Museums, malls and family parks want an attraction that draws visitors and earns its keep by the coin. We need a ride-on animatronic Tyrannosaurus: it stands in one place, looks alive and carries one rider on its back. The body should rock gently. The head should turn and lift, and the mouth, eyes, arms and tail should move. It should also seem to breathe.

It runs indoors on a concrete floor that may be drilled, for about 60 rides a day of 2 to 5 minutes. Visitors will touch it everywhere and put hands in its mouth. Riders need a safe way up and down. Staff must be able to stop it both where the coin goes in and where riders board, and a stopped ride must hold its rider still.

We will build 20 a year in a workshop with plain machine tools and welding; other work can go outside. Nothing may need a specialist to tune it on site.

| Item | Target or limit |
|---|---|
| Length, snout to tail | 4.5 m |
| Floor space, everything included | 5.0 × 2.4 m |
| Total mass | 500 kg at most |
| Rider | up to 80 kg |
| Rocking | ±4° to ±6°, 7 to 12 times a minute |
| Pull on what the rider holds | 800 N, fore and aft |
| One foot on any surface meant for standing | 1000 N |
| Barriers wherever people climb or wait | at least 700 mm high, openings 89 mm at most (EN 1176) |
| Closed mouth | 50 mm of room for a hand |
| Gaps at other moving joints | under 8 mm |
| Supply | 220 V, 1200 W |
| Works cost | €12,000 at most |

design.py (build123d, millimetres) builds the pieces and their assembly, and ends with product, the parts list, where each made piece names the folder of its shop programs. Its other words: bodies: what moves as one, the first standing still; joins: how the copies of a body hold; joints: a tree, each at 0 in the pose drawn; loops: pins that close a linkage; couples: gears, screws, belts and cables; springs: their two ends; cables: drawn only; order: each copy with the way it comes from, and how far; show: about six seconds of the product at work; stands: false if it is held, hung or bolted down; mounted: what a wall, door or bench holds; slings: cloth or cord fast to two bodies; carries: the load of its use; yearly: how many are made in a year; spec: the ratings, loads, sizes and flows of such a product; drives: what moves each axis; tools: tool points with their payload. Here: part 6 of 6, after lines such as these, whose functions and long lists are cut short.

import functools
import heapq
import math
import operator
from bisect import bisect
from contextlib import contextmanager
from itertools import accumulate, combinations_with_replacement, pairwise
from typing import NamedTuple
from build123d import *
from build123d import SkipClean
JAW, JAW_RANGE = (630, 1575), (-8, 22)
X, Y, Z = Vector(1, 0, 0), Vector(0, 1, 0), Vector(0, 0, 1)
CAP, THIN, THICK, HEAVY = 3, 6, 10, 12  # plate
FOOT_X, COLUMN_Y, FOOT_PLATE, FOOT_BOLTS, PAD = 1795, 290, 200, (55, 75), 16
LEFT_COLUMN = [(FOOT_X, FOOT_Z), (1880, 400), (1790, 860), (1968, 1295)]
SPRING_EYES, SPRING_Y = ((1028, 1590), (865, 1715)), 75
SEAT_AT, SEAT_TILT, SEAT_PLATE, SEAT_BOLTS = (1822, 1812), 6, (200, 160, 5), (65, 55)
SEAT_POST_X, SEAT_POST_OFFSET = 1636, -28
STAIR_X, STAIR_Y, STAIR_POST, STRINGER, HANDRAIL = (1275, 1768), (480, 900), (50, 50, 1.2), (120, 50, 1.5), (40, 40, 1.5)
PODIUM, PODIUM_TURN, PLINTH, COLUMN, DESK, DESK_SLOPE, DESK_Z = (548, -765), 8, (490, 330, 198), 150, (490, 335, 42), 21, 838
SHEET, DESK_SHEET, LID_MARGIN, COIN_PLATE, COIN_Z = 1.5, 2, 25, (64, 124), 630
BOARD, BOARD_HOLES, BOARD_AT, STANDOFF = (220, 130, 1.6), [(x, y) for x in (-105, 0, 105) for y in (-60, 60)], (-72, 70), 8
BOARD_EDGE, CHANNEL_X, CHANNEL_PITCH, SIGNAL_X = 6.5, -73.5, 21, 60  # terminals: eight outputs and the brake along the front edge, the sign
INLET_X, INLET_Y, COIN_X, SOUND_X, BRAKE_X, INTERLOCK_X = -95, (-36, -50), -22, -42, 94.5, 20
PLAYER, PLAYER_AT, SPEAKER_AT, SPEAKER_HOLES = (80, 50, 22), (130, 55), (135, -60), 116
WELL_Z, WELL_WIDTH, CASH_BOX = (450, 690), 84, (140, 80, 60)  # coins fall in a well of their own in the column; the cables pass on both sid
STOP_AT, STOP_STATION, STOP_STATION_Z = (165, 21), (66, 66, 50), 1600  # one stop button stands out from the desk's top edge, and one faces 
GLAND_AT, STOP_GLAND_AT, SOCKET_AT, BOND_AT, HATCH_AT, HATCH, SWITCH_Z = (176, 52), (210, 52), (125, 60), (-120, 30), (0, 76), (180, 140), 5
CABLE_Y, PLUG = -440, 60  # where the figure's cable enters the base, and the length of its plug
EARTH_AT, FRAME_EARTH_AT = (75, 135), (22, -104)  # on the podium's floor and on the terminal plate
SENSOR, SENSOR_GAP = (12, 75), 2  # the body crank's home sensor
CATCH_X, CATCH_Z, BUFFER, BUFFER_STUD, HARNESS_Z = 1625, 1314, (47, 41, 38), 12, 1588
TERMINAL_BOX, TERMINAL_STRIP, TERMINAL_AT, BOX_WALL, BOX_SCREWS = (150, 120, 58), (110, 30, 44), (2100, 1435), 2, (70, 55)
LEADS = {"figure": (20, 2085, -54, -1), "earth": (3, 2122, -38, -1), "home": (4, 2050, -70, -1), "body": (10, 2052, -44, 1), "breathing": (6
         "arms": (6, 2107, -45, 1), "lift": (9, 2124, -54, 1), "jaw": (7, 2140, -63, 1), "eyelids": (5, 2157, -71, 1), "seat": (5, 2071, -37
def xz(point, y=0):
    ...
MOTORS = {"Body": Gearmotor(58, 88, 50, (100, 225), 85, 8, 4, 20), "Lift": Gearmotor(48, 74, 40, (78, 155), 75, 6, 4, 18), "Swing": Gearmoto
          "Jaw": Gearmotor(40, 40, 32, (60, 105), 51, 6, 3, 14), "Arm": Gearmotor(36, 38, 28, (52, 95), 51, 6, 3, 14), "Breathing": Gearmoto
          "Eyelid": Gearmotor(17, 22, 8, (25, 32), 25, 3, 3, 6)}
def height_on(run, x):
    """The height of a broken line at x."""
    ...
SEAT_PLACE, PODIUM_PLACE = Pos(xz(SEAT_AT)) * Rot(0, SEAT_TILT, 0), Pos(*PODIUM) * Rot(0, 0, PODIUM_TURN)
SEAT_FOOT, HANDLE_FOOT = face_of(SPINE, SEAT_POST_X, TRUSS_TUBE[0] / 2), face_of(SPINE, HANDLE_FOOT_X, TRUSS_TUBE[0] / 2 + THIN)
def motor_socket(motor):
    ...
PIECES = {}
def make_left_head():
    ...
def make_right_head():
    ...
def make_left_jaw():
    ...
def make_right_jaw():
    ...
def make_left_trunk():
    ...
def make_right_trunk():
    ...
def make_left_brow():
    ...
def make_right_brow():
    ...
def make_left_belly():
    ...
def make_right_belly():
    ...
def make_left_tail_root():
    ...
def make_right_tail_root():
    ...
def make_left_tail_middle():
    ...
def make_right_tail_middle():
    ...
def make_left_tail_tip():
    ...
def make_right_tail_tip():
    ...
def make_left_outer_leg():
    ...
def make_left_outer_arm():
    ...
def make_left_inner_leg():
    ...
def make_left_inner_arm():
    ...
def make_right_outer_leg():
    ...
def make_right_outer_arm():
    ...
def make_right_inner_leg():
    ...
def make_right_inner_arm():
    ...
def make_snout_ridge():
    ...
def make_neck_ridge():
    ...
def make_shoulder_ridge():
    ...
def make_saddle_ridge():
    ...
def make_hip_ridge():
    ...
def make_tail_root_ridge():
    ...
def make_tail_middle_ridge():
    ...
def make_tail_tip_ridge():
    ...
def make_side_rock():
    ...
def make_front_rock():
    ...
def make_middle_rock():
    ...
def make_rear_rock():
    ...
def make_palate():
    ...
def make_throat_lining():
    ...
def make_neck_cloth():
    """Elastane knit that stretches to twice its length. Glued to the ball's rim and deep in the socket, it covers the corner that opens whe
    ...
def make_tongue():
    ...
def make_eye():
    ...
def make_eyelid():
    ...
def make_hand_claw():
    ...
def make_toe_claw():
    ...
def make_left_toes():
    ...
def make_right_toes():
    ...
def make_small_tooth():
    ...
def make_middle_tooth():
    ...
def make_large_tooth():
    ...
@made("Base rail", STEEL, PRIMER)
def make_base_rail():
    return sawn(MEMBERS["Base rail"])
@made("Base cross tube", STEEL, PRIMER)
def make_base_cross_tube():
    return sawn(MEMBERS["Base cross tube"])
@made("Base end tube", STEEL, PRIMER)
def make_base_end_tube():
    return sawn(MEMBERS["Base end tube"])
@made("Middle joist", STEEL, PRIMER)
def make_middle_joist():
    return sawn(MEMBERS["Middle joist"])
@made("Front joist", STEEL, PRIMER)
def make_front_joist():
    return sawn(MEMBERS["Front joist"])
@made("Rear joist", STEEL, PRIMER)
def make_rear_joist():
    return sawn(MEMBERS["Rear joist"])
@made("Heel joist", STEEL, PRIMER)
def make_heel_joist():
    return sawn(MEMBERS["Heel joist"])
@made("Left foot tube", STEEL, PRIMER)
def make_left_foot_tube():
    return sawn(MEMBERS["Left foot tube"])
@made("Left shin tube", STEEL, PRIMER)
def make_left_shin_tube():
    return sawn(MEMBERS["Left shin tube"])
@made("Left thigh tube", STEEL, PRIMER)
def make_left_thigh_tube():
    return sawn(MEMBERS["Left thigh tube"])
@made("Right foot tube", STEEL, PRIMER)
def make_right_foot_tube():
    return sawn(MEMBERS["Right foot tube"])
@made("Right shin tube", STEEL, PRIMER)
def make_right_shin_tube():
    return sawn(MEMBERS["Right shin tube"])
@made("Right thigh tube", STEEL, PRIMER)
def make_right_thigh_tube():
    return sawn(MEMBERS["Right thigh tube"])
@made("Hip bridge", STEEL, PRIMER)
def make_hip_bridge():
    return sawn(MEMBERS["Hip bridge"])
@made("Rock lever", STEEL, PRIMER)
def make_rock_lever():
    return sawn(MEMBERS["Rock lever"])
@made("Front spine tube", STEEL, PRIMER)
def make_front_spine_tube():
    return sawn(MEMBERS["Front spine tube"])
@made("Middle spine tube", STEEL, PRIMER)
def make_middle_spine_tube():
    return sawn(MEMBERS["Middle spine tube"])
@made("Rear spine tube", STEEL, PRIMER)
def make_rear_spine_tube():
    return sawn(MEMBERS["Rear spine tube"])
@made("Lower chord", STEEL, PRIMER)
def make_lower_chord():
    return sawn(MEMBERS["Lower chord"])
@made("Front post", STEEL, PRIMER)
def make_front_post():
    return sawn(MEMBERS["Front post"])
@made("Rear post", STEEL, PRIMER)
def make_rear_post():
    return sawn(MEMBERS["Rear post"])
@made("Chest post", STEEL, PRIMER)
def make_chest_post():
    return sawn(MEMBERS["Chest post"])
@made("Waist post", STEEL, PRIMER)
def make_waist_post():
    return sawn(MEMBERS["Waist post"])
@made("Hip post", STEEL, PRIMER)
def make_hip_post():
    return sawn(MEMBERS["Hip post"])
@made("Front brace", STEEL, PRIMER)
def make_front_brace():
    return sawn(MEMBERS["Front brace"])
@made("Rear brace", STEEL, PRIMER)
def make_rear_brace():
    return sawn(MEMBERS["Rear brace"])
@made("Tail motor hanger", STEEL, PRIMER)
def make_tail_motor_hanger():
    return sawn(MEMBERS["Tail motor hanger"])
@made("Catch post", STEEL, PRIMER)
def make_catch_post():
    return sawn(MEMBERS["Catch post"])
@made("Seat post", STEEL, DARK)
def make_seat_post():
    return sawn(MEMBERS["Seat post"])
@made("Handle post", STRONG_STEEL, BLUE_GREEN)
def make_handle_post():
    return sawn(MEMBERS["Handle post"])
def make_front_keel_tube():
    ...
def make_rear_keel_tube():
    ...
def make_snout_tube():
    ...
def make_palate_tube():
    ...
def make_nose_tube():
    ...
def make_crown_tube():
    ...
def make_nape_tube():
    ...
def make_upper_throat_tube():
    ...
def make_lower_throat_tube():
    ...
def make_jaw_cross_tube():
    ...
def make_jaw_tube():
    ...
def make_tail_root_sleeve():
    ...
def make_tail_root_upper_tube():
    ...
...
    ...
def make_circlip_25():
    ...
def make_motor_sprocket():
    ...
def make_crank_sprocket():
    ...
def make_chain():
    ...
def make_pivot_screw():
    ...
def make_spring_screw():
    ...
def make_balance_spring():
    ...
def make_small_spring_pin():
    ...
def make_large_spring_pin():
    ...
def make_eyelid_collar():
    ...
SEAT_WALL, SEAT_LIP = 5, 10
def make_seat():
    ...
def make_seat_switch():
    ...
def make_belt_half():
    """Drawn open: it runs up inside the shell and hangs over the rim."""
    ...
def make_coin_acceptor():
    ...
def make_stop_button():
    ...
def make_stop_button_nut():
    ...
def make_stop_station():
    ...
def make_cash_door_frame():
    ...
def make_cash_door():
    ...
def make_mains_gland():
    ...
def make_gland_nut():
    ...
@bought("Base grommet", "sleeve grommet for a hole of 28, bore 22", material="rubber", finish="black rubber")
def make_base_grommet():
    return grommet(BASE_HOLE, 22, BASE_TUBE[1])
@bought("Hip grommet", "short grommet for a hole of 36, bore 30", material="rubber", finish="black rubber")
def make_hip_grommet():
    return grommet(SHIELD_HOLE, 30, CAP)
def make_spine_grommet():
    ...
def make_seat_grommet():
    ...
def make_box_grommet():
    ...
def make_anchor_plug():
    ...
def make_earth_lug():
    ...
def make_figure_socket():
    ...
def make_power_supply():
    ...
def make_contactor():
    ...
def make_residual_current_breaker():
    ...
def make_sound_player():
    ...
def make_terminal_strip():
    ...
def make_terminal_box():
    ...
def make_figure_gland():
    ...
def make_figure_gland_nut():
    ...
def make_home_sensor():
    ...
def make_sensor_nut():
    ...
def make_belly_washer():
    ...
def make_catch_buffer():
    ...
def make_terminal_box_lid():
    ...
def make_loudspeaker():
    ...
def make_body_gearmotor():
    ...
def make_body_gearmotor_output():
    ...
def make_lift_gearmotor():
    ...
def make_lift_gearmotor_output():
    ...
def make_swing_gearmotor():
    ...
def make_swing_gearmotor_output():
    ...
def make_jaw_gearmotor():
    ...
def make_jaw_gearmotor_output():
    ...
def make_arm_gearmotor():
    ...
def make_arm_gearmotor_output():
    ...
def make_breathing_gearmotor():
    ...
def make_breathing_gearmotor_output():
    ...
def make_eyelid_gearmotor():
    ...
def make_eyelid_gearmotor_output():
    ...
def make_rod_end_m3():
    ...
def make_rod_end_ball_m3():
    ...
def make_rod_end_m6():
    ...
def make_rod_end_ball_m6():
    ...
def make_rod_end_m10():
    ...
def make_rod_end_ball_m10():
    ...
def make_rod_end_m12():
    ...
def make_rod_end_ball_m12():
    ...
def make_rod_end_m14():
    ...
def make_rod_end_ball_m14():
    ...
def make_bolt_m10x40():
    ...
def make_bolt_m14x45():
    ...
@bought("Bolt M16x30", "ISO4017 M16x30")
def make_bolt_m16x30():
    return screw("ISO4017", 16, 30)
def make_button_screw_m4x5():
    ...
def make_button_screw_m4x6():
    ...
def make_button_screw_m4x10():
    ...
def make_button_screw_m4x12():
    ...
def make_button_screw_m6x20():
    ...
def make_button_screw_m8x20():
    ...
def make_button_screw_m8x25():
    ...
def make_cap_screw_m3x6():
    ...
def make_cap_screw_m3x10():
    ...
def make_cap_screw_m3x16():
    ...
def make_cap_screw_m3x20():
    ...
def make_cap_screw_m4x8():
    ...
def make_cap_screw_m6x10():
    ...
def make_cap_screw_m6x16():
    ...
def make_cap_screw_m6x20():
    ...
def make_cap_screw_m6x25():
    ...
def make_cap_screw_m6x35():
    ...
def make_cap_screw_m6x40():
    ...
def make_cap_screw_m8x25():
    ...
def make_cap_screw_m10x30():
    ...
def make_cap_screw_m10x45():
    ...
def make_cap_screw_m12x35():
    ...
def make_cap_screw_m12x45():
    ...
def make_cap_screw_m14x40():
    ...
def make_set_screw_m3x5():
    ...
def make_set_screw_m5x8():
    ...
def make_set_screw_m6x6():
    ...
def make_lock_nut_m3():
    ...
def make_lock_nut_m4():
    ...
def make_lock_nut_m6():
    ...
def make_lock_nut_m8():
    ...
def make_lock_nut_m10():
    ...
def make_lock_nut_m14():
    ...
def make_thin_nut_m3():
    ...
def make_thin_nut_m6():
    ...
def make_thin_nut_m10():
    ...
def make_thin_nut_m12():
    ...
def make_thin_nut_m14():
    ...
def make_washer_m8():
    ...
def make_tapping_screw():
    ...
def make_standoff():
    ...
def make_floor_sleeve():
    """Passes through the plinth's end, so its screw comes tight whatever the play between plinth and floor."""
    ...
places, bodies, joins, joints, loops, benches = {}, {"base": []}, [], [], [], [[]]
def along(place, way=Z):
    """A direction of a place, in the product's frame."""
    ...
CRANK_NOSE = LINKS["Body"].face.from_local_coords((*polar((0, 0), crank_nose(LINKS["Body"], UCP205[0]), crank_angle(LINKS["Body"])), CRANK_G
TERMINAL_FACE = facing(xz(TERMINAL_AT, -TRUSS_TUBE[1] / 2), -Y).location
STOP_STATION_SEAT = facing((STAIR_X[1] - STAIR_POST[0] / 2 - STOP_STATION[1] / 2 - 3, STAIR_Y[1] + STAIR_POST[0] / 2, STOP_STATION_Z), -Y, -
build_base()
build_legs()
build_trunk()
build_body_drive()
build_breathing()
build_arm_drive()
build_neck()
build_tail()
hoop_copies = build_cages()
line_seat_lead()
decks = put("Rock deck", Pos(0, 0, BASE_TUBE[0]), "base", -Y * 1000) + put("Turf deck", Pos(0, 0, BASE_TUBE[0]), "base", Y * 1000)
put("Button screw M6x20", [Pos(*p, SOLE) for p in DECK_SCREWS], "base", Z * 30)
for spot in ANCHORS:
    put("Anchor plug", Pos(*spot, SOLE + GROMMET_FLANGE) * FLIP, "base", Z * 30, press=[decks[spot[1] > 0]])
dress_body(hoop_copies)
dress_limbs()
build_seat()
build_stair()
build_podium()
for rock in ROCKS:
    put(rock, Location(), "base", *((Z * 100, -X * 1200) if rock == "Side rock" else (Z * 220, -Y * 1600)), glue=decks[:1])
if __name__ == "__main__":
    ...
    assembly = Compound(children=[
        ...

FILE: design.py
        *[place * make_hip_bearing_ring() for place in places["Hip bearing ring"]],  # Hip bearing ring
        *[place * make_set_screw_m6x6() for place in places["Set screw M6x6"]],  # Set screw M6x6
        *[place * make_catch_buffer() for place in places["Catch buffer"]],  # Catch buffer
        *[place * make_bolt_m14x45() for place in places["Bolt M14x45"]],  # Bolt M14x45
        *[place * make_lock_nut_m14() for place in places["Lock nut M14"]],  # Lock nut M14
        *[place * make_terminal_box() for place in places["Terminal box"]],  # Terminal box
        *[place * make_figure_gland_nut() for place in places["Figure gland nut"]],  # Figure gland nut
        *[place * make_figure_gland() for place in places["Figure gland"]],  # Figure gland
        *[place * make_box_grommet() for place in places["Box grommet"]],  # Box grommet
        *[place * make_earth_lug() for place in places["Earth lug"]],  # Earth lug
        *[place * make_button_screw_m4x6() for place in places["Button screw M4x6"]],  # Button screw M4x6
        *[place * make_terminal_strip() for place in places["Terminal strip"]],  # Terminal strip
        *[place * make_button_screw_m4x10() for place in places["Button screw M4x10"]],  # Button screw M4x10
        *[place * make_terminal_box_lid() for place in places["Terminal box lid"]],  # Terminal box lid
        *[place * make_crank_shaft() for place in places["Crank shaft"]],  # Crank shaft
        *[place * make_crank_pillow_block() for place in places["Crank pillow block"]],  # Crank pillow block
        *[place * make_crank_bearing_ring() for place in places["Crank bearing ring"]],  # Crank bearing ring
        *[place * make_key() for place in places["Key"]],  # Key
        *[place * make_bolt_m10x40() for place in places["Bolt M10x40"]],  # Bolt M10x40
        *[place * make_lock_nut_m10() for place in places["Lock nut M10"]],  # Lock nut M10
        *[place * make_body_crank() for place in places["Body crank"]],  # Body crank
        *[place * make_set_screw_m5x8() for place in places["Set screw M5x8"]],  # Set screw M5x8
        *[place * make_body_gearmotor() for place in places["Body gearmotor"]],  # Body gearmotor
        *[place * make_body_gearmotor_output() for place in places["Body gearmotor output"]],  # Body gearmotor output
        *[place * make_washer_m8() for place in places["Washer M8"]],  # Washer M8
        *[place * make_cap_screw_m8x25() for place in places["Cap screw M8x25"]],  # Cap screw M8x25
        *[place * make_motor_sprocket() for place in places["Motor sprocket"]],  # Motor sprocket
        *[place * make_crank_sprocket() for place in places["Crank sprocket"]],  # Crank sprocket
        *[place * make_circlip_25() for place in places["Circlip 25"]],  # Circlip 25
        *[place * make_chain() for place in places["Chain"]],  # Chain
        *[place * make_sensor_nut() for place in places["Sensor nut"]],  # Sensor nut
        *[place * make_home_sensor() for place in places["Home sensor"]],  # Home sensor
        *[place * make_body_rod() for place in places["Body rod"]],  # Body rod
        *[place * make_thin_nut_m12() for place in places["Thin nut M12"]],  # Thin nut M12
        *[place * make_rod_end_m12() for place in places["Rod end M12"]],  # Rod end M12
        *[place * make_rod_end_ball_m12() for place in places["Rod end ball M12"]],  # Rod end ball M12
        *[place * make_spacer_12() for place in places["Spacer 12"]],  # Spacer 12
        *[place * make_cap_screw_m12x45() for place in places["Cap screw M12x45"]],  # Cap screw M12x45
        *[place * make_breathing_gearmotor() for place in places["Breathing gearmotor"]],  # Breathing gearmotor
        *[place * make_breathing_gearmotor_output() for place in places["Breathing gearmotor output"]],  # Breathing gearmotor output
        *[place * make_cap_screw_m6x16() for place in places["Cap screw M6x16"]],  # Cap screw M6x16
        *[place * make_eccentric() for place in places["Eccentric"]],  # Eccentric
        *[place * make_pivot_bush() for place in places["Pivot bush"]],  # Pivot bush
        *[place * make_rib_bar() for place in places["Rib bar"]],  # Rib bar
        *[place * make_rib_lever() for place in places["Rib lever"]],  # Rib lever
        *[place * make_rib() for place in places["Rib"]],  # Rib
        *[place * make_pivot_screw() for place in places["Pivot screw"]],  # Pivot screw
        *[place * make_left_rib_rod() for place in places["Left rib rod"]],  # Left rib rod
        *[place * make_thin_nut_m6() for place in places["Thin nut M6"]],  # Thin nut M6
        *[place * make_rod_end_m6() for place in places["Rod end M6"]],  # Rod end M6
        *[place * make_rod_end_ball_m6() for place in places["Rod end ball M6"]],  # Rod end ball M6
        *[place * make_spacer_6() for place in places["Spacer 6"]],  # Spacer 6
        *[place * make_cap_screw_m6x25() for place in places["Cap screw M6x25"]],  # Cap screw M6x25
        *[place * make_right_rib_rod() for place in places["Right rib rod"]],  # Right rib rod
        *[place * make_cap_screw_m6x40() for place in places["Cap screw M6x40"]],  # Cap screw M6x40
        *[place * make_arm_gearmotor() for place in places["Arm gearmotor"]],  # Arm gearmotor
        *[place * make_arm_gearmotor_output() for place in places["Arm gearmotor output"]],  # Arm gearmotor output
        *[place * make_small_crank_hub() for place in places["Small crank hub"]],  # Small crank hub
        *[place * make_arm_crank() for place in places["Arm crank"]],  # Arm crank
        *[place * make_circlip_14() for place in places["Circlip 14"]],  # Circlip 14
        *[place * make_arm_shaft() for place in places["Arm shaft"]],  # Arm shaft
        *[place * make_arm_lever() for place in places["Arm lever"]],  # Arm lever
        *[place * make_arm_hub() for place in places["Arm hub"]],  # Arm hub
        *[place * make_small_spring_pin() for place in places["Small spring pin"]],  # Small spring pin
        *[place * make_arm_rod() for place in places["Arm rod"]],  # Arm rod
        *[place * make_thin_nut_m10() for place in places["Thin nut M10"]],  # Thin nut M10
        *[place * make_rod_end_m10() for place in places["Rod end M10"]],  # Rod end M10
        *[place * make_rod_end_ball_m10() for place in places["Rod end ball M10"]],  # Rod end ball M10
        *[place * make_spacer_10() for place in places["Spacer 10"]],  # Spacer 10
        *[place * make_cap_screw_m10x45() for place in places["Cap screw M10x45"]],  # Cap screw M10x45
        *[place * make_cap_screw_m10x30() for place in places["Cap screw M10x30"]],  # Cap screw M10x30
        *[place * make_swing_gearmotor() for place in places["Swing gearmotor"]],  # Swing gearmotor
        *[place * make_swing_gearmotor_output() for place in places["Swing gearmotor output"]],  # Swing gearmotor output
        *[place * make_neck_crank() for place in places["Neck crank"]],  # Neck crank
        *[place * make_head_plate() for place in places["Head plate"]],  # Head plate
        *[place * make_head_hub() for place in places["Head hub"]],  # Head hub
        *[place * make_jaw_bearing_housing() for place in places["Jaw bearing housing"]],  # Jaw bearing housing
        *[place * make_eyelid_sleeve() for place in places["Eyelid sleeve"]],  # Eyelid sleeve
        *[place * make_spring_bar() for place in places["Spring bar"]],  # Spring bar
        *[place * make_head_gusset() for place in places["Head gusset"]],  # Head gusset
        *[place * make_snout_pad() for place in places["Snout pad"]],  # Snout pad
        *[place * make_snout_tube() for place in places["Snout tube"]],  # Snout tube
        *[place * make_palate_tube() for place in places["Palate tube"]],  # Palate tube
        *[place * make_nose_tube() for place in places["Nose tube"]],  # Nose tube
        *[place * make_crown_tube() for place in places["Crown tube"]],  # Crown tube
        *[place * make_nape_tube() for place in places["Nape tube"]],  # Nape tube
        *[place * make_upper_throat_tube() for place in places["Upper throat tube"]],  # Upper throat tube
        *[place * make_lower_throat_tube() for place in places["Lower throat tube"]],  # Lower throat tube
        *[place * make_jaw_pin() for place in places["Jaw pin"]],  # Jaw pin
        *[place * make_eyelid_bush() for place in places["Eyelid bush"]],  # Eyelid bush
        *[place * make_jaw_bearing_outer_ring() for place in places["Jaw bearing outer ring"]],  # Jaw bearing outer ring
        *[place * make_jaw_bearing_inner_ring() for place in places["Jaw bearing inner ring"]],  # Jaw bearing inner ring
        *[place * make_lift_gearmotor() for place in places["Lift gearmotor"]],  # Lift gearmotor
        *[place * make_lift_gearmotor_output() for place in places["Lift gearmotor output"]],  # Lift gearmotor output
        *[place * make_large_crank_hub() for place in places["Large crank hub"]],  # Large crank hub
        *[place * make_lift_crank() for place in places["Lift crank"]],  # Lift crank
        *[place * make_circlip_18() for place in places["Circlip 18"]],  # Circlip 18
        *[place * make_jaw_gearmotor() for place in places["Jaw gearmotor"]],  # Jaw gearmotor
        *[place * make_jaw_gearmotor_output() for place in places["Jaw gearmotor output"]],  # Jaw gearmotor output
        *[place * make_jaw_crank() for place in places["Jaw crank"]],  # Jaw crank
        *[place * make_eyelid_gearmotor() for place in places["Eyelid gearmotor"]],  # Eyelid gearmotor
        *[place * make_eyelid_gearmotor_output() for place in places["Eyelid gearmotor output"]],  # Eyelid gearmotor output
        *[place * make_cap_screw_m3x10() for place in places["Cap screw M3x10"]],  # Cap screw M3x10
        *[place * make_eyelid_crank() for place in places["Eyelid crank"]],  # Eyelid crank
        *[place * make_set_screw_m3x5() for place in places["Set screw M3x5"]],  # Set screw M3x5
        *[place * make_eyelid_shaft() for place in places["Eyelid shaft"]],  # Eyelid shaft
        *[place * make_eyelid_lever() for place in places["Eyelid lever"]],  # Eyelid lever
        *[place * make_eyelid_collar() for place in places["Eyelid collar"]],  # Eyelid collar
        *[place * make_eyelid_rod() for place in places["Eyelid rod"]],  # Eyelid rod
        *[place * make_thin_nut_m3() for place in places["Thin nut M3"]],  # Thin nut M3
        *[place * make_rod_end_m3() for place in places["Rod end M3"]],  # Rod end M3
        *[place * make_rod_end_ball_m3() for place in places["Rod end ball M3"]],  # Rod end ball M3
        *[place * make_spacer_3() for place in places["Spacer 3"]],  # Spacer 3
        *[place * make_lock_nut_m3() for place in places["Lock nut M3"]],  # Lock nut M3
        *[place * make_cap_screw_m3x20() for place in places["Cap screw M3x20"]],  # Cap screw M3x20
        *[place * make_cap_screw_m3x16() for place in places["Cap screw M3x16"]],  # Cap screw M3x16
        *[place * make_jaw_cross_tube() for place in places["Jaw cross tube"]],  # Jaw cross tube
        *[place * make_jaw_tube() for place in places["Jaw tube"]],  # Jaw tube
        *[place * make_left_jaw_cheek() for place in places["Left jaw cheek"]],  # Left jaw cheek
        *[place * make_right_jaw_cheek() for place in places["Right jaw cheek"]],  # Right jaw cheek
        *[place * make_cap_screw_m6x20() for place in places["Cap screw M6x20"]],  # Cap screw M6x20
        *[place * make_jaw_rod() for place in places["Jaw rod"]],  # Jaw rod
        *[place * make_lock_nut_m6() for place in places["Lock nut M6"]],  # Lock nut M6
        *[place * make_cap_screw_m6x35() for place in places["Cap screw M6x35"]],  # Cap screw M6x35
        *[place * make_yoke_floor() for place in places["Yoke floor"]],  # Yoke floor
        *[place * make_neck_shaft() for place in places["Neck shaft"]],  # Neck shaft
        *[place * make_left_yoke_side() for place in places["Left yoke side"]],  # Left yoke side
        *[place * make_yoke_roof() for place in places["Yoke roof"]],  # Yoke roof
        *[place * make_right_yoke_side() for place in places["Right yoke side"]],  # Right yoke side
        *[place * make_flange_unit() for place in places["Flange unit"]],  # Flange unit
        *[place * make_flange_bearing_ring() for place in places["Flange bearing ring"]],  # Flange bearing ring
        *[place * make_head_shaft() for place in places["Head shaft"]],  # Head shaft
        *[place * make_large_spring_pin() for place in places["Large spring pin"]],  # Large spring pin
        *[place * make_balance_spring() for place in places["Balance spring"]],  # Balance spring
        *[place * make_spring_screw() for place in places["Spring screw"]],  # Spring screw
        *[place * make_lift_rod() for place in places["Lift rod"]],  # Lift rod
        *[place * make_neck_rod() for place in places["Neck rod"]],  # Neck rod
        *[place * make_tail_crank() for place in places["Tail crank"]],  # Tail crank
        *[place * make_tail_root_sleeve() for place in places["Tail root sleeve"]],  # Tail root sleeve
        *[place * make_tail_lever() for place in places["Tail lever"]],  # Tail lever
        *[place * make_tail_sleeve_cap() for place in places["Tail sleeve cap"]],  # Tail sleeve cap
        *[place * make_tail_shaft() for place in places["Tail shaft"]],  # Tail shaft
        *[place * make_tail_root_upper_tube() for place in places["Tail root upper tube"]],  # Tail root upper tube
        *[place * make_tail_root_lower_tube() for place in places["Tail root lower tube"]],  # Tail root lower tube
        *[place * make_tail_root_end_post() for place in places["Tail root end post"]],  # Tail root end post
        *[place * make_tail_lug() for place in places["Tail lug"]],  # Tail lug
        *[place * make_middle_tie_anchor() for place in places["Middle tie anchor"]],  # Middle tie anchor
        *[place * make_tail_rod() for place in places["Tail rod"]],  # Tail rod
        *[place * make_tail_middle_knuckle() for place in places["Tail middle knuckle"]],  # Tail middle knuckle
        *[place * make_tail_middle_lever() for place in places["Tail middle lever"]],  # Tail middle lever
        *[place * make_tail_middle_upper_tube() for place in places["Tail middle upper tube"]],  # Tail middle upper tube
        *[place * make_tail_middle_lower_tube() for place in places["Tail middle lower tube"]],  # Tail middle lower tube
        *[place * make_tail_middle_end_post() for place in places["Tail middle end post"]],  # Tail middle end post
        *[place * make_tail_middle_tie_rod() for place in places["Tail middle tie rod"]],  # Tail middle tie rod
        *[place * make_thin_nut_m14() for place in places["Thin nut M14"]],  # Thin nut M14
        *[place * make_rod_end_m14() for place in places["Rod end M14"]],  # Rod end M14
        *[place * make_rod_end_ball_m14() for place in places["Rod end ball M14"]],  # Rod end ball M14
        *[place * make_spacer_14() for place in places["Spacer 14"]],  # Spacer 14
        *[place * make_cap_screw_m14x40() for place in places["Cap screw M14x40"]],  # Cap screw M14x40
        *[place * make_tail_tip_knuckle() for place in places["Tail tip knuckle"]],  # Tail tip knuckle
        *[place * make_tail_tip_lever() for place in places["Tail tip lever"]],  # Tail tip lever
        *[place * make_tail_tip_tube() for place in places["Tail tip tube"]],  # Tail tip tube
        *[place * make_tail_tip_tie_rod() for place in places["Tail tip tie rod"]],  # Tail tip tie rod
        *[place * make_cap_screw_m12x35() for place in places["Cap screw M12x35"]],  # Cap screw M12x35
        *[place * make_front_keel_tube() for place in places["Front keel tube"]],  # Front keel tube
        *[place * make_rear_keel_tube() for place in places["Rear keel tube"]],  # Rear keel tube
        *[place * make_belly_boss() for place in places["Belly boss"]],  # Belly boss
        *[place * make_trunk_hoop_a() for place in places["Trunk hoop A"]],  # Trunk hoop A
        *[place * make_trunk_hoop_b() for place in places["Trunk hoop B"]],  # Trunk hoop B
        *[place * make_trunk_hoop_c() for place in places["Trunk hoop C"]],  # Trunk hoop C
        *[place * make_trunk_hoop_d() for place in places["Trunk hoop D"]],  # Trunk hoop D
        *[place * make_trunk_hoop_e() for place in places["Trunk hoop E"]],  # Trunk hoop E
        *[place * make_trunk_hoop_f() for place in places["Trunk hoop F"]],  # Trunk hoop F
        *[place * make_trunk_hoop_g() for place in places["Trunk hoop G"]],  # Trunk hoop G
        *[place * make_trunk_hoop_h() for place in places["Trunk hoop H"]],  # Trunk hoop H
        *[place * make_trunk_hoop_i() for place in places["Trunk hoop I"]],  # Trunk hoop I
        *[place * make_snout_hoop_a() for place in places["Snout hoop A"]],  # Snout hoop A
        *[place * make_snout_hoop_b() for place in places["Snout hoop B"]],  # Snout hoop B
        *[place * make_neck_hoop_a() for place in places["Neck hoop A"]],  # Neck hoop A
        *[place * make_neck_hoop_b() for place in places["Neck hoop B"]],  # Neck hoop B
        *[place * make_neck_hoop_c() for place in places["Neck hoop C"]],  # Neck hoop C
        *[place * make_tail_root_hoop_a() for place in places["Tail root hoop A"]],  # Tail root hoop A
        *[place * make_tail_root_hoop_b() for place in places["Tail root hoop B"]],  # Tail root hoop B
        *[place * make_tail_root_hoop_c() for place in places["Tail root hoop C"]],  # Tail root hoop C
        *[place * make_tail_root_hoop_d() for place in places["Tail root hoop D"]],  # Tail root hoop D
        *[place * make_tail_middle_hoop_a() for place in places["Tail middle hoop A"]],  # Tail middle hoop A
        *[place * make_tail_middle_hoop_b() for place in places["Tail middle hoop B"]],  # Tail middle hoop B
        *[place * make_tail_middle_hoop_c() for place in places["Tail middle hoop C"]],  # Tail middle hoop C
        *[place * make_spine_grommet() for place in places["Spine grommet"]],  # Spine grommet
        *[place * make_seat_grommet() for place in places["Seat grommet"]],  # Seat grommet
        *[place * make_rock_deck() for place in places["Rock deck"]],  # Rock deck
        *[place * make_turf_deck() for place in places["Turf deck"]],  # Turf deck
        *[place * make_button_screw_m6x20() for place in places["Button screw M6x20"]],  # Button screw M6x20
        *[place * make_anchor_plug() for place in places["Anchor plug"]],  # Anchor plug
        *[place * make_left_trunk() for place in places["Left trunk"]],  # Left trunk
        *[place * make_neck_cloth() for place in places["Neck cloth"]],  # Neck cloth
        *[place * make_right_trunk() for place in places["Right trunk"]],  # Right trunk
        *[place * make_left_brow() for place in places["Left brow"]],  # Left brow
        *[place * make_right_brow() for place in places["Right brow"]],  # Right brow
        *[place * make_left_belly() for place in places["Left belly"]],  # Left belly
        *[place * make_belly_washer() for place in places["Belly washer"]],  # Belly washer
        *[place * make_right_belly() for place in places["Right belly"]],  # Right belly
        *[place * make_cap_screw_m6x10() for place in places["Cap screw M6x10"]],  # Cap screw M6x10
        *[place * make_left_head() for place in places["Left head"]],  # Left head
        *[place * make_throat_lining() for place in places["Throat lining"]],  # Throat lining
        *[place * make_right_head() for place in places["Right head"]],  # Right head
        *[place * make_palate() for place in places["Palate"]],  # Palate
        *[place * make_left_jaw() for place in places["Left jaw"]],  # Left jaw
        *[place * make_right_jaw() for place in places["Right jaw"]],  # Right jaw
        *[place * make_tongue() for place in places["Tongue"]],  # Tongue
        *[place * make_middle_tooth() for place in places["Middle tooth"]],  # Middle tooth
        *[place * make_small_tooth() for place in places["Small tooth"]],  # Small tooth
        *[place * make_large_tooth() for place in places["Large tooth"]],  # Large tooth
        *[place * make_eye() for place in places["Eye"]],  # Eye
        *[place * make_eyelid() for place in places["Eyelid"]],  # Eyelid
        *[place * make_left_tail_root() for place in places["Left tail root"]],  # Left tail root
        *[place * make_right_tail_root() for place in places["Right tail root"]],  # Right tail root
        *[place * make_left_tail_middle() for place in places["Left tail middle"]],  # Left tail middle
        *[place * make_right_tail_middle() for place in places["Right tail middle"]],  # Right tail middle
        *[place * make_left_tail_tip() for place in places["Left tail tip"]],  # Left tail tip
        *[place * make_right_tail_tip() for place in places["Right tail tip"]],  # Right tail tip
        *[place * make_snout_ridge() for place in places["Snout ridge"]],  # Snout ridge
        *[place * make_neck_ridge() for place in places["Neck ridge"]],  # Neck ridge
        *[place * make_shoulder_ridge() for place in places["Shoulder ridge"]],  # Shoulder ridge
        *[place * make_saddle_ridge() for place in places["Saddle ridge"]],  # Saddle ridge
        *[place * make_hip_ridge() for place in places["Hip ridge"]],  # Hip ridge
        *[place * make_tail_root_ridge() for place in places["Tail root ridge"]],  # Tail root ridge
        *[place * make_tail_middle_ridge() for place in places["Tail middle ridge"]],  # Tail middle ridge
        *[place * make_tail_tip_ridge() for place in places["Tail tip ridge"]],  # Tail tip ridge
        *[place * make_left_outer_leg() for place in places["Left outer leg"]],  # Left outer leg
        *[place * make_left_inner_leg() for place in places["Left inner leg"]],  # Left inner leg
        *[place * make_left_toes() for place in places["Left toes"]],  # Left toes
        *[place * make_toe_claw() for place in places["Toe claw"]],  # Toe claw
        *[place * make_arm_bone() for place in places["Arm bone"]],  # Arm bone
        *[place * make_left_inner_arm() for place in places["Left inner arm"]],  # Left inner arm
        *[place * make_left_outer_arm() for place in places["Left outer arm"]],  # Left outer arm
        *[place * make_hand_claw() for place in places["Hand claw"]],  # Hand claw
        *[place * make_right_outer_leg() for place in places["Right outer leg"]],  # Right outer leg
        *[place * make_right_inner_leg() for place in places["Right inner leg"]],  # Right inner leg
        *[place * make_right_toes() for place in places["Right toes"]],  # Right toes
        *[place * make_right_inner_arm() for place in places["Right inner arm"]],  # Right inner arm
        *[place * make_right_outer_arm() for place in places["Right outer arm"]],  # Right outer arm
        *[place * make_seat() for place in places["Seat"]],  # Seat
        *[place * make_belt_half() for place in places["Belt half"]],  # Belt half
        *[place * make_button_screw_m8x20() for place in places["Button screw M8x20"]],  # Button screw M8x20
        *[place * make_button_screw_m8x25() for place in places["Button screw M8x25"]],  # Button screw M8x25
        *[place * make_lock_nut_m8() for place in places["Lock nut M8"]],  # Lock nut M8
        *[place * make_seat_switch() for place in places["Seat switch"]],  # Seat switch
        *[place * make_tall_stair_post() for place in places["Tall stair post"]],  # Tall stair post
        *[place * make_short_stair_rail() for place in places["Short stair rail"]],  # Short stair rail
        *[place * make_guard_bar() for place in places["Guard bar"]],  # Guard bar
        *[place * make_long_stair_rail() for place in places["Long stair rail"]],  # Long stair rail
        *[place * make_landing_nosing() for place in places["Landing nosing"]],  # Landing nosing
        *[place * make_boarding_step() for place in places["Boarding step"]],  # Boarding step
        *[place * make_head_rail() for place in places["Head rail"]],  # Head rail
        *[place * make_tall_head_post() for place in places["Tall head post"]],  # Tall head post
        *[place * make_landing() for place in places["Landing"]],  # Landing
        *[place * make_stair_foot() for place in places["Stair foot"]],  # Stair foot
        *[place * make_stair_post_cap() for place in places["Stair post cap"]],  # Stair post cap
        *[place * make_stop_station_plate() for place in places["Stop station plate"]],  # Stop station plate
        *[place * make_stringer() for place in places["Stringer"]],  # Stringer
        *[place * make_tread() for place in places["Tread"]],  # Tread
        *[place * make_newel() for place in places["Newel"]],  # Newel
        *[place * make_baluster() for place in places["Baluster"]],  # Baluster
        *[place * make_handrail() for place in places["Handrail"]],  # Handrail
        *[place * make_handrail_cap() for place in places["Handrail cap"]],  # Handrail cap
        *[place * make_step_mat() for place in places["Step mat"]],  # Step mat
        *[place * make_stop_station() for place in places["Stop station"]],  # Stop station
        *[place * make_cap_screw_m4x8() for place in places["Cap screw M4x8"]],  # Cap screw M4x8
        *[place * make_podium_floor() for place in places["Podium floor"]],  # Podium floor
        *[place * make_power_supply() for place in places["Power supply"]],  # Power supply
        *[place * make_contactor() for place in places["Contactor"]],  # Contactor
        *[place * make_residual_current_breaker() for place in places["Residual-current breaker"]],  # Residual-current breaker
        *[place * make_button_screw_m4x5() for place in places["Button screw M4x5"]],  # Button screw M4x5
        *[place * make_plinth() for place in places["Plinth"]],  # Plinth
        *[place * make_plinth_end() for place in places["Plinth end"]],  # Plinth end
        *[place * make_plinth_stiffener() for place in places["Plinth stiffener"]],  # Plinth stiffener
        *[place * make_column() for place in places["Column"]],  # Column
        *[place * make_coin_well_floor() for place in places["Coin well floor"]],  # Coin well floor
        *[place * make_coin_well_side() for place in places["Coin well side"]],  # Coin well side
        *[place * make_column_back() for place in places["Column back"]],  # Column back
        *[place * make_desk() for place in places["Desk"]],  # Desk
        *[place * make_standoff() for place in places["Standoff"]],  # Standoff
        *[place * make_desk_frame() for place in places["Desk frame"]],  # Desk frame
        *[place * make_lid_ledge() for place in places["Lid ledge"]],  # Lid ledge
        *[place * make_mains_gland() for place in places["Mains gland"]],  # Mains gland
        *[place * make_gland_nut() for place in places["Gland nut"]],  # Gland nut
        *[place * make_lock_nut_m4() for place in places["Lock nut M4"]],  # Lock nut M4
        *[place * make_figure_socket() for place in places["Figure socket"]],  # Figure socket
        *[place * make_tapping_screw() for place in places["Tapping screw"]],  # Tapping screw
        *[place * make_stop_button_nut() for place in places["Stop button nut"]],  # Stop button nut
        *[place * make_stop_button() for place in places["Stop button"]],  # Stop button
        *[place * make_cash_box() for place in places["Cash box"]],  # Cash box
        *[place * make_cash_door_frame() for place in places["Cash door frame"]],  # Cash door frame
        *[place * make_cash_door() for place in places["Cash door"]],  # Cash door
        *[place * make_coin_acceptor() for place in places["Coin acceptor"]],  # Coin acceptor
        *[place * make_floor_sleeve() for place in places["Floor sleeve"]],  # Floor sleeve
        *[place * make_service_hatch() for place in places["Service hatch"]],  # Service hatch
        *[place * make_control_board() for place in places["Control board"]],  # Control board
        *[place * make_cap_screw_m3x6() for place in places["Cap screw M3x6"]],  # Cap screw M3x6
        *[place * make_loudspeaker() for place in places["Loudspeaker"]],  # Loudspeaker
        *[place * make_button_screw_m4x12() for place in places["Button screw M4x12"]],  # Button screw M4x12
        *[place * make_sound_player() for place in places["Sound player"]],  # Sound player
        *[place * make_desk_lid() for place in places["Desk lid"]],  # Desk lid
        *[place * make_side_rock() for place in places["Side rock"]],  # Side rock
        *[place * make_front_rock() for place in places["Front rock"]],  # Front rock
        *[place * make_middle_rock() for place in places["Middle rock"]],  # Middle rock
        *[place * make_rear_rock() for place in places["Rear rock"]],  # Rear rock
    ])


def drive(joint, motor, rated, peak, speed, number=1, **more):
    return {"joint": joint, "by": [f"{motor} gearmotor-{number}", f"{motor} gearmotor output-{number}"], "rated": rated, "peak": peak, "speed": speed, **more}


def from_base(on="base"):
    """The joints, in their order from the base outward."""
    return [j for first in joints if first["on"] == on for j in (first, *from_base(first["moves"]))]


def cable(d, *legs, finish="black rubber"):
    """A cable round the corners that each leg (a body and points) gives; its bends have a radius of four diameters where there is room."""
    way = [(body, Vector(p)) for body, *points in legs for p in points]
    runs = [b - a for (_, a), (_, b) in zip(way, way[1:])]
    through = [(*way[0], runs[0])]
    for (body, corner), before, after in zip(way[1:], runs, runs[1:]):
        cut = min(4 * d * max(math.tan(math.radians(before.get_angle(after)) / 2), 0.4), *(run.length * (0.95 if run in (runs[0], runs[-1]) else 0.48) for run in (before, after)))
        through += [(body, corner - before.normalized() * cut, before), (body, corner + after.normalized() * cut, after)]
    return {"d": d, "finish": finish, "through": [[body, [round(v, 1) for v in p], [round(v, 3) for v in run.normalized()]] for body, p, run in (*through, (*way[-1], runs[-1]))]}


def into_motor(motor, lead, number=1):
    """The last straight, into a gearmotor's socket."""
    place = places[f"{motor} gearmotor"][number - 1] * Pos(motor_socket(MOTORS[motor]))
    return place.position + along(place, -Y) * lead, place.position

def from_box(lead, z):
    """From the terminal strip out of its box, to the height z."""
    _, x, y, way = LEADS[lead]
    return (x, y, TERMINAL_AT[1] + way * TERMINAL_STRIP[1] / 2), (x, y, z)


def branch(lead, z, points, *legs, **more):
    """A cable from the terminal box through points in the trunk, and on."""
    return cable(LEADS[lead][0], ("trunk", *from_box(lead, z), *points), *legs, **more)


def along_spine(lead, x, points, *legs):
    """A branch that runs forward beside the spine as far as x."""
    return branch(lead, 1560, [(1750, LEADS[lead][2], HARNESS_Z), (x, LEADS[lead][2], HARNESS_Z), *points], *legs)


def to_head(lead, rise, *points):
    """Along the spine, and in a slack loop past the left of the yoke."""
    return along_spine(lead, 1250, [(1180, -27, 1520 + rise), (1105, -27, 1520 + rise)], ("yoke", (1010, -112, 1545 + rise)), ("head", (900, -80, 1592 + rise), (760, -72, 1695 + 2 * rise), *points))


def in_podium(*points):
    return "base", *((PODIUM_PLACE * Pos(*p)).position for p in points)


def in_desk(*points):
    return "base", *((DESK_PLACE * Pos(*p)).position for p in points)


def into_board(x, edge, lead):
    """The last straight, into a terminal at the board's front (-1) or back (1) edge."""
    return [(BOARD_AT[0] + x, BOARD_AT[1] + edge * (BOARD[1] / 2 + out), STANDOFF + BOARD[2] + 4) for out in (lead, -BOARD_EDGE)]


def behind_column(z):
    return height_on([p[::-1] for p in LEFT_COLUMN], z) + 47, -COLUMN_Y, z


def output_lead(k):
    """From the figure's socket, up the left of the coin well, to a terminal of the board."""
    x, row, terminal = SOCKET_AT[0] - 3 + 6 * (k % 3), 6 * (k // 3), CHANNEL_X + k * CHANNEL_PITCH
    z, riser, fan_y, fan_z = SOCKET_AT[1] - 10 + row, -24 + 7 * k, -66 + 5 * k, 32 - 2 * k
    return cable(5, in_podium((x, 145, z), (x, 112 + row, z), (x, 112 + row, 150 + row), (-DUCT_X, riser, 150 + row), (-DUCT_X, riser, WELL_Z[1] + 20), (-54 + 7 * k, fan_y + 12, 765)),
                 in_desk((-54 + 7 * k, fan_y, fan_z), *[(BOARD_AT[0] + terminal, fan_y, fan_z)] * (k < 4), *into_board(terminal, -1, 4)))


# Supply rails
#   220 V AC, 5 A: cord, gland, 30 mA breaker with mains switch, power supply. Its earth core ends on a screw in the podium's floor; leads go on to the plinth and the figure's frame.
#   24 V DC, 50 A: power supply, contactor, then through its 40 A fuse and 6 mm2 to the board's inlet J9; 6 mm2 from J10 back to the supply. With every drive at its limit the board takes 35 A.
#     The contactor's coil hangs on a 2 A fuse and both stop buttons in series. A stop ends the ride: the board starts afresh, and waits for a coin.
#   24 V DC, fused 3 A on the board: brake 0.8 A, sound player 0.6 A, coin acceptor, and the body's home sensor, which is always fed.
#   5 V, 0.5 A: converter on the board, for the controller, its inputs and the current limits. 12 V, 0.5 A: a second one, for the gate drivers.
# Outputs: a fuse, a MOSFET, a freewheel diode and a shunt each. The controller ramps each motor up and down, and a comparator chops its current at the limit, in a start or a stall alike.
# All run through the figure's socket and cable (16 motor poles, 2 brake, 9 signals, their supply and ground, earth) to the terminal box, and on in one cable a motor, with its home switch's pair.
#   J1 body 12 A, 2.5 mm2     J2 head lift 9 A, 1.5 mm2       J3 neck turn 5 A, 1.5 mm2       J4 tail 3 A, 1.5 mm2
#   J5 jaw 2.4 A, 1 mm2       J6 arms 1 A, 0.75 mm2           J7 breathing 0.6 A, 0.75 mm2    J8 eyelids 0.3 A, 0.5 mm2
#   J11 the body's brake, on its own pair in the body motor's cable. It is fed through the contactor's auxiliary contact on J12, so a stop drops it at once.
# Inputs: J13 pins 1 to 8 the home switches in that order, pin 9 the seat switch; J14 the coin acceptor. J15 feeds and starts the sound player.
#   The body's motor turns four times for one turn of its crank, so its home is a sensor at the crank.
# The controller's program is not part of this design. It ends the ride when a motor has run for 10 s without passing its home, so the freewheel diodes bear no long stall.
# The branches lie in two hooks under the spine; the ties that hold them to the frame at the box and at each motor are not drawn
SEAT_TOP, DUCT_X, BEHIND_POST = SEAT_PLACE * Pos(SEAT_POST_OFFSET, 0), WELL_WIDTH / 2 + 9, STAIR_Y[1] + STAIR_POST[0] / 2 + 4
CORD_X, STOP_LEAD_X = ((PODIUM_PLACE * Pos(at[0], 280)).position.X for at in (GLAND_AT, STOP_GLAND_AT))
PLUS_STUD, MINUS_STUD = ((BOARD_AT[0] + INLET_X, BOARD_AT[1] + y, 20) for y in INLET_Y)
BESIDE_BOARD = BOARD_AT[0] - BOARD[0] / 2 - 25
cables = [
    cable(8, ("base", (CORD_X, 650, 5)), in_podium((GLAND_AT[0], 280, 5), (GLAND_AT[0], 220, GLAND_AT[1]), (GLAND_AT[0], 30, GLAND_AT[1]), (0, 30, GLAND_AT[1]), (0, 76, GLAND_AT[1]))),  # mains cord
    cable(3, in_podium((GLAND_AT[0] - 3, 157, GLAND_AT[1]), (GLAND_AT[0] - 8, EARTH_AT[1], GLAND_AT[1] - 8), (EARTH_AT[0] + 50, EARTH_AT[1], 6), (EARTH_AT[0] + 16, EARTH_AT[1], 6)), finish="green rubber"),  # earth
    cable(3, in_podium((EARTH_AT[0] - 4, EARTH_AT[1], 6), (48, EARTH_AT[1], 6), (48, 64, 6), (-48, 64, 6), (-48, EARTH_AT[1], 6), (BOND_AT[0] + 40, 161.5, BOND_AT[1]), (BOND_AT[0] + 16, 161.5, BOND_AT[1])), finish="green rubber"),  # on to the plinth
    cable(3, in_podium((EARTH_AT[0], EARTH_AT[1] - 4, 6), (EARTH_AT[0], 115, 8), (SOCKET_AT[0], 105, SOCKET_AT[1] - 16), (SOCKET_AT[0], 145, SOCKET_AT[1] - 16)), finish="green rubber"),  # on to the socket
    branch("earth", 1360, [(TERMINAL_FACE * Pos(FRAME_EARTH_AT[0], FRAME_EARTH_AT[1] + 12, THIN + 2.5)).position], finish="green rubber"),  # and to the figure's frame
    cable(7, in_podium((0, 100, 78), (0, 100, 134), (-165, 100, 134), (-165, 100, 67))),  # breaker to power supply
    cable(10, in_podium((-165, -109, 67), (-165, -109, 125), (148, -109, 125), (148, -109, 73)), finish="red rubber"),  # power supply to the contactor
    cable(5, in_podium((166, -122, 73), (166, -122, 165), (DUCT_X, -45, 165), (DUCT_X, -45, 760)),
          in_desk((DUCT_X, -55, 30), (60, 0, 30), (60, 100, 30), (STOP_AT[0], 100, STOP_AT[1]), (STOP_AT[0], DESK[1] / 2 - 40, STOP_AT[1])), finish="yellow rubber"),  # stop button
    cable(6, in_podium((184, -122, 73), (184, -122, 110), (STOP_GLAND_AT[0], -40, 110), (STOP_GLAND_AT[0], 60, STOP_GLAND_AT[1]), (STOP_GLAND_AT[0], 220, STOP_GLAND_AT[1]), (STOP_GLAND_AT[0], 280, 4)),
          ("base", (STOP_LEAD_X, BEHIND_POST + 12, 4), (STAIR_X[1], BEHIND_POST + 12, 4), (STAIR_X[1], BEHIND_POST, 100), (STAIR_X[1], BEHIND_POST, STOP_STATION_Z - 220),
           *((STOP_STATION_SEAT * Pos(*p)).position for p in ((160, 10, -4), (90, 0, 30), (STOP_STATION[0] / 2, 0, 30))))),  # the landing's stop button
    cable(8, in_podium((166, -98, 73), (166, -98, 140), (-DUCT_X, -46, 140), (-DUCT_X, -46, 750)),
          in_desk((-54, -72, 30), (BESIDE_BOARD, -72, 26), (BESIDE_BOARD, *PLUS_STUD[1:]), PLUS_STUD), finish="red rubber"),  # contactor to the board
    cable(6, in_podium((-165, -90, 67), (-165, -90, 110), (-DUCT_X, -55, 110), (-DUCT_X, -55, WELL_Z[1] + 15), (0, -46, 740)),
          in_desk((0, -72, 22), (MINUS_STUD[0], -105, 12), MINUS_STUD)),  # the board's return to the power supply
    cable(4, in_podium((184, -98, 73), (184, -98, 155), (DUCT_X, -10, 155), (DUCT_X, -10, 720), (36, -10, 770)), in_desk((36, -22, 24), (44, 0, 16), (44, 150, 16), *into_board(INTERLOCK_X, 1, 15))),  # its auxiliary contact
    *(output_lead(k) for k in range(8)),
    cable(4, in_podium((134, 145, SOCKET_AT[1] + 2), (134, 124, SOCKET_AT[1] + 2), (134, 124, 162), (DUCT_X, -28, 162), (DUCT_X, -28, 720), (26, -28, 770)), in_desk((24, -42, 16), *into_board(BRAKE_X, -1, 12))),  # brake
    cable(6, in_podium((131, 145, SOCKET_AT[1] + 10), (131, 124, SOCKET_AT[1] + 10), (140, 124, 169), (DUCT_X, 40, 169), (DUCT_X, 40, 690), (52, -2, 770)),
          in_desk((52, -14, 30), (52, 158, 24), *into_board(SIGNAL_X, 1, 23)), finish="grey rubber"),  # home and seat switches from the socket
    cable(4, in_podium((10, 0, COIN_Z + 50), (14, 2, 720), (18, 2, 780)), in_desk((18, -8, 34), (44, 20, 35), (44, 160, 35), (BOARD_AT[0] + COIN_X + 30, 160, 32), *into_board(COIN_X, 1, 22)), finish="grey rubber"),  # coin acceptor
    cable(4, in_desk((PLAYER_AT[0], PLAYER_AT[1] + PLAYER[1] / 2, 10), (PLAYER_AT[0], 158, 6), (BOARD_AT[0] + SOUND_X + 40, 158, 6), *into_board(SOUND_X, 1, 22)), finish="grey rubber"),  # sound player
    cable(4, in_desk((PLAYER_AT[0], PLAYER_AT[1] - PLAYER[1] / 2, 16), (PLAYER_AT[0], 15, 16), (SPEAKER_AT[0], -10, 28), (SPEAKER_AT[0], SPEAKER_AT[1] + 28, 28))),  # loudspeaker
    cable(LEADS["figure"][0], in_podium((SOCKET_AT[0], PLINTH[1] / 2 + PLUG, SOCKET_AT[1]), (SOCKET_AT[0], 311, 40)),
          ("base", (1000, CABLE_Y, 40), (1500, CABLE_Y, 53), (1725, CABLE_Y, 53), (FOOT_X + CABLE_HOLE[0], CABLE_Y, 11), (FOOT_X + CABLE_HOLE[0], -COLUMN_Y, 11),
           (FOOT_X + CABLE_HOLE[0], -COLUMN_Y, 140), *(behind_column(z) for z in (400, 860, 1132)), (2014, -COLUMN_Y, 1245), (2014, -160, 1245)), ("trunk", *from_box("figure", 1245)[::-1])),  # the figure's cable, up the left leg
    branch("body", 1540, [(1800, -36, 1490), (1632, -36, 1490), (1632, 75, 1490), *into_motor("Body", 44)]),
    branch("home", 1345, [(2010, CRANK_NOSE.Y, 1345), (1975, CRANK_NOSE.Y, 1380), (1900, CRANK_NOSE.Y, 1380), CRANK_NOSE + X * 200, CRANK_NOSE + X * (SENSOR_GAP + SENSOR[1])], finish="grey rubber"),  # three cores
    branch("breathing", 1526, [(1800, -72, 1448), *into_motor("Breathing", 28)]),
    branch("tail", 1306, into_motor("Swing", 26, 2)),
    along_spine("neck", 1480, [(1450, 100, 1580), *into_motor("Swing", 45)]),
    along_spine("arms", 1368, [(1368, LEADS["arms"][2], 1270), *into_motor("Arm", 34)]),
    to_head("lift", 0, (635, -72, 1715), *into_motor("Lift", 43)),
    to_head("jaw", 11, (615, -72, 1742), (615, 45, 1755), (585, 48, 1806), *into_motor("Jaw", 34)),
    to_head("eyelids", 21, (630, -72, 1772), *into_motor("Eyelid", 30)),
    branch("seat", 1544, [(SEAT_POST_X, -31, 1566), (SEAT_POST_X - 3, 0, 1574), SEAT_FOOT[0] + (1, 0, 10), *((SEAT_TOP * Pos(0, 0, z)).position for z in (-12, SEAT_PLATE[2] + SEAT_WALL))], finish="grey rubber")]  # two cores

product = {
    "name": "Ride-on animatronic Tyrannosaurus robot",
    "yearly": 20,

    "pieces": PIECES,
    "bodies": bodies,
    "joins": joins,  # screws in cranks, levers, pivots and gearmotors go in with medium threadlocker, which is not listed
    "joints": from_base(),  # no range ends at a stop: each is the swing of its crank's full turn, to the nearest degree or so
    "loops": loops,
    "couples": [{"follows": "body motor", "drive": "body crank", "between": ["Motor sprocket-1", "Crank sprocket-1"], "belt": "Chain-1"}],
    "slings": [[f"Neck cloth-{k}", "trunk", "head"] for k in (1, 2)],
    "springs": [{"copy": f"Balance spring-{k}", "from": ["yoke", list(xz(SPRING_EYES[0], y))], "to": ["head", list(xz(SPRING_EYES[1], y))]} for k, y in ((1, -SPRING_Y), (2, SPRING_Y))],
    # Each gearmotor turns its crank round and round. It is listed at the axis that the crank swings, with the speed and torque at mid-swing
    # Rated is the working torque, and peak what the board's current limit lets the motor give; a motor idles on 15% of its full current. At full current they would give, in N m:
    #   body 2700 at 21 A, neck 147 at 6 A, lift 436 at 10 A, jaw 41 at 3 A, eyelids 1.5 at 0.4 A, arms 38 at 2 A, tail 245 at 6 A, breathing 300 at 2 A
    "drives": [drive("body rock", "Body", 650, 1300, 5, brake=True), drive("neck turn", "Swing", 60, 120, 21), drive("head lift", "Lift", 200, 400, 11), drive("jaw", "Jaw", 25, 31, 40),
               drive("eyelids", "Eyelid", 0.5, 1, 190), drive("arms", "Arm", 8, 16, 29), drive("tail swing", "Swing", 50, 100, 13, 2), drive("breathing", "Breathing", 25, 50, 3)],
    "tools": [{"on": "Seat-1", "at": list((SEAT_PLACE * Pos(20, 0, SEAT_PLATE[2] + SEAT_WALL)).position), "payload_kg": 80}],
    "carries": [{"on": ["Seat-1"], "newtons": 800}, {"on": ["Landing-1"], "newtons": 1000}, {"on": ["Tread-3"], "newtons": 1000}, {"on": ["Boarding step-1"], "newtons": 1000},
                {"on": ["Turf deck-1"], "newtons": 1000}, {"on": ["Handle bar-1"], "newtons": 800, "way": [1, 0, 0]}],
    "cables": cables,
    "order": benches[0],  # frames are primed before the drives go in, and touched up at keel and hoops; the cables are laid before the foam
    "show": [{"move": {"head lift": 10, "jaw": JAW_RANGE[1], "body rock": 5, "arms": 15, "tail swing": 12, "breathing": -3.8}, "seconds": 1.5},
             {"move": {"neck turn": 20, "head lift": 0, "jaw": JAW_RANGE[0], "body rock": 0, "arms": -15, "tail swing": 0, "eyelids": 60, "breathing": 0}, "seconds": 1.5},
             {"move": {"neck turn": -20, "head lift": -10, "jaw": JAW_RANGE[1], "body rock": -5, "arms": 15, "tail swing": -12, "eyelids": 0, "breathing": -3.8}, "seconds": 2},
             {"move": {"neck turn": 0, "head lift": 0, "jaw": 0, "body rock": 0, "arms": 0, "tail swing": 0, "breathing": 0}, "seconds": 1.5}],
    "stands": False,
    "mounted": [*(f"{piece}-{k}" for piece in ("Anchor lug", "Stair foot") for k in (1, 2, 3, 4)), "Podium floor-1"],  # on floor anchors, which are not drawn
    "spec": {"size": [4500, None, None], "grams": 380000, "volts": 220, "watts": 1200},  # the mass is an estimate: figure and base 265 kg, stair 60, podium 30, rockwork 25
}
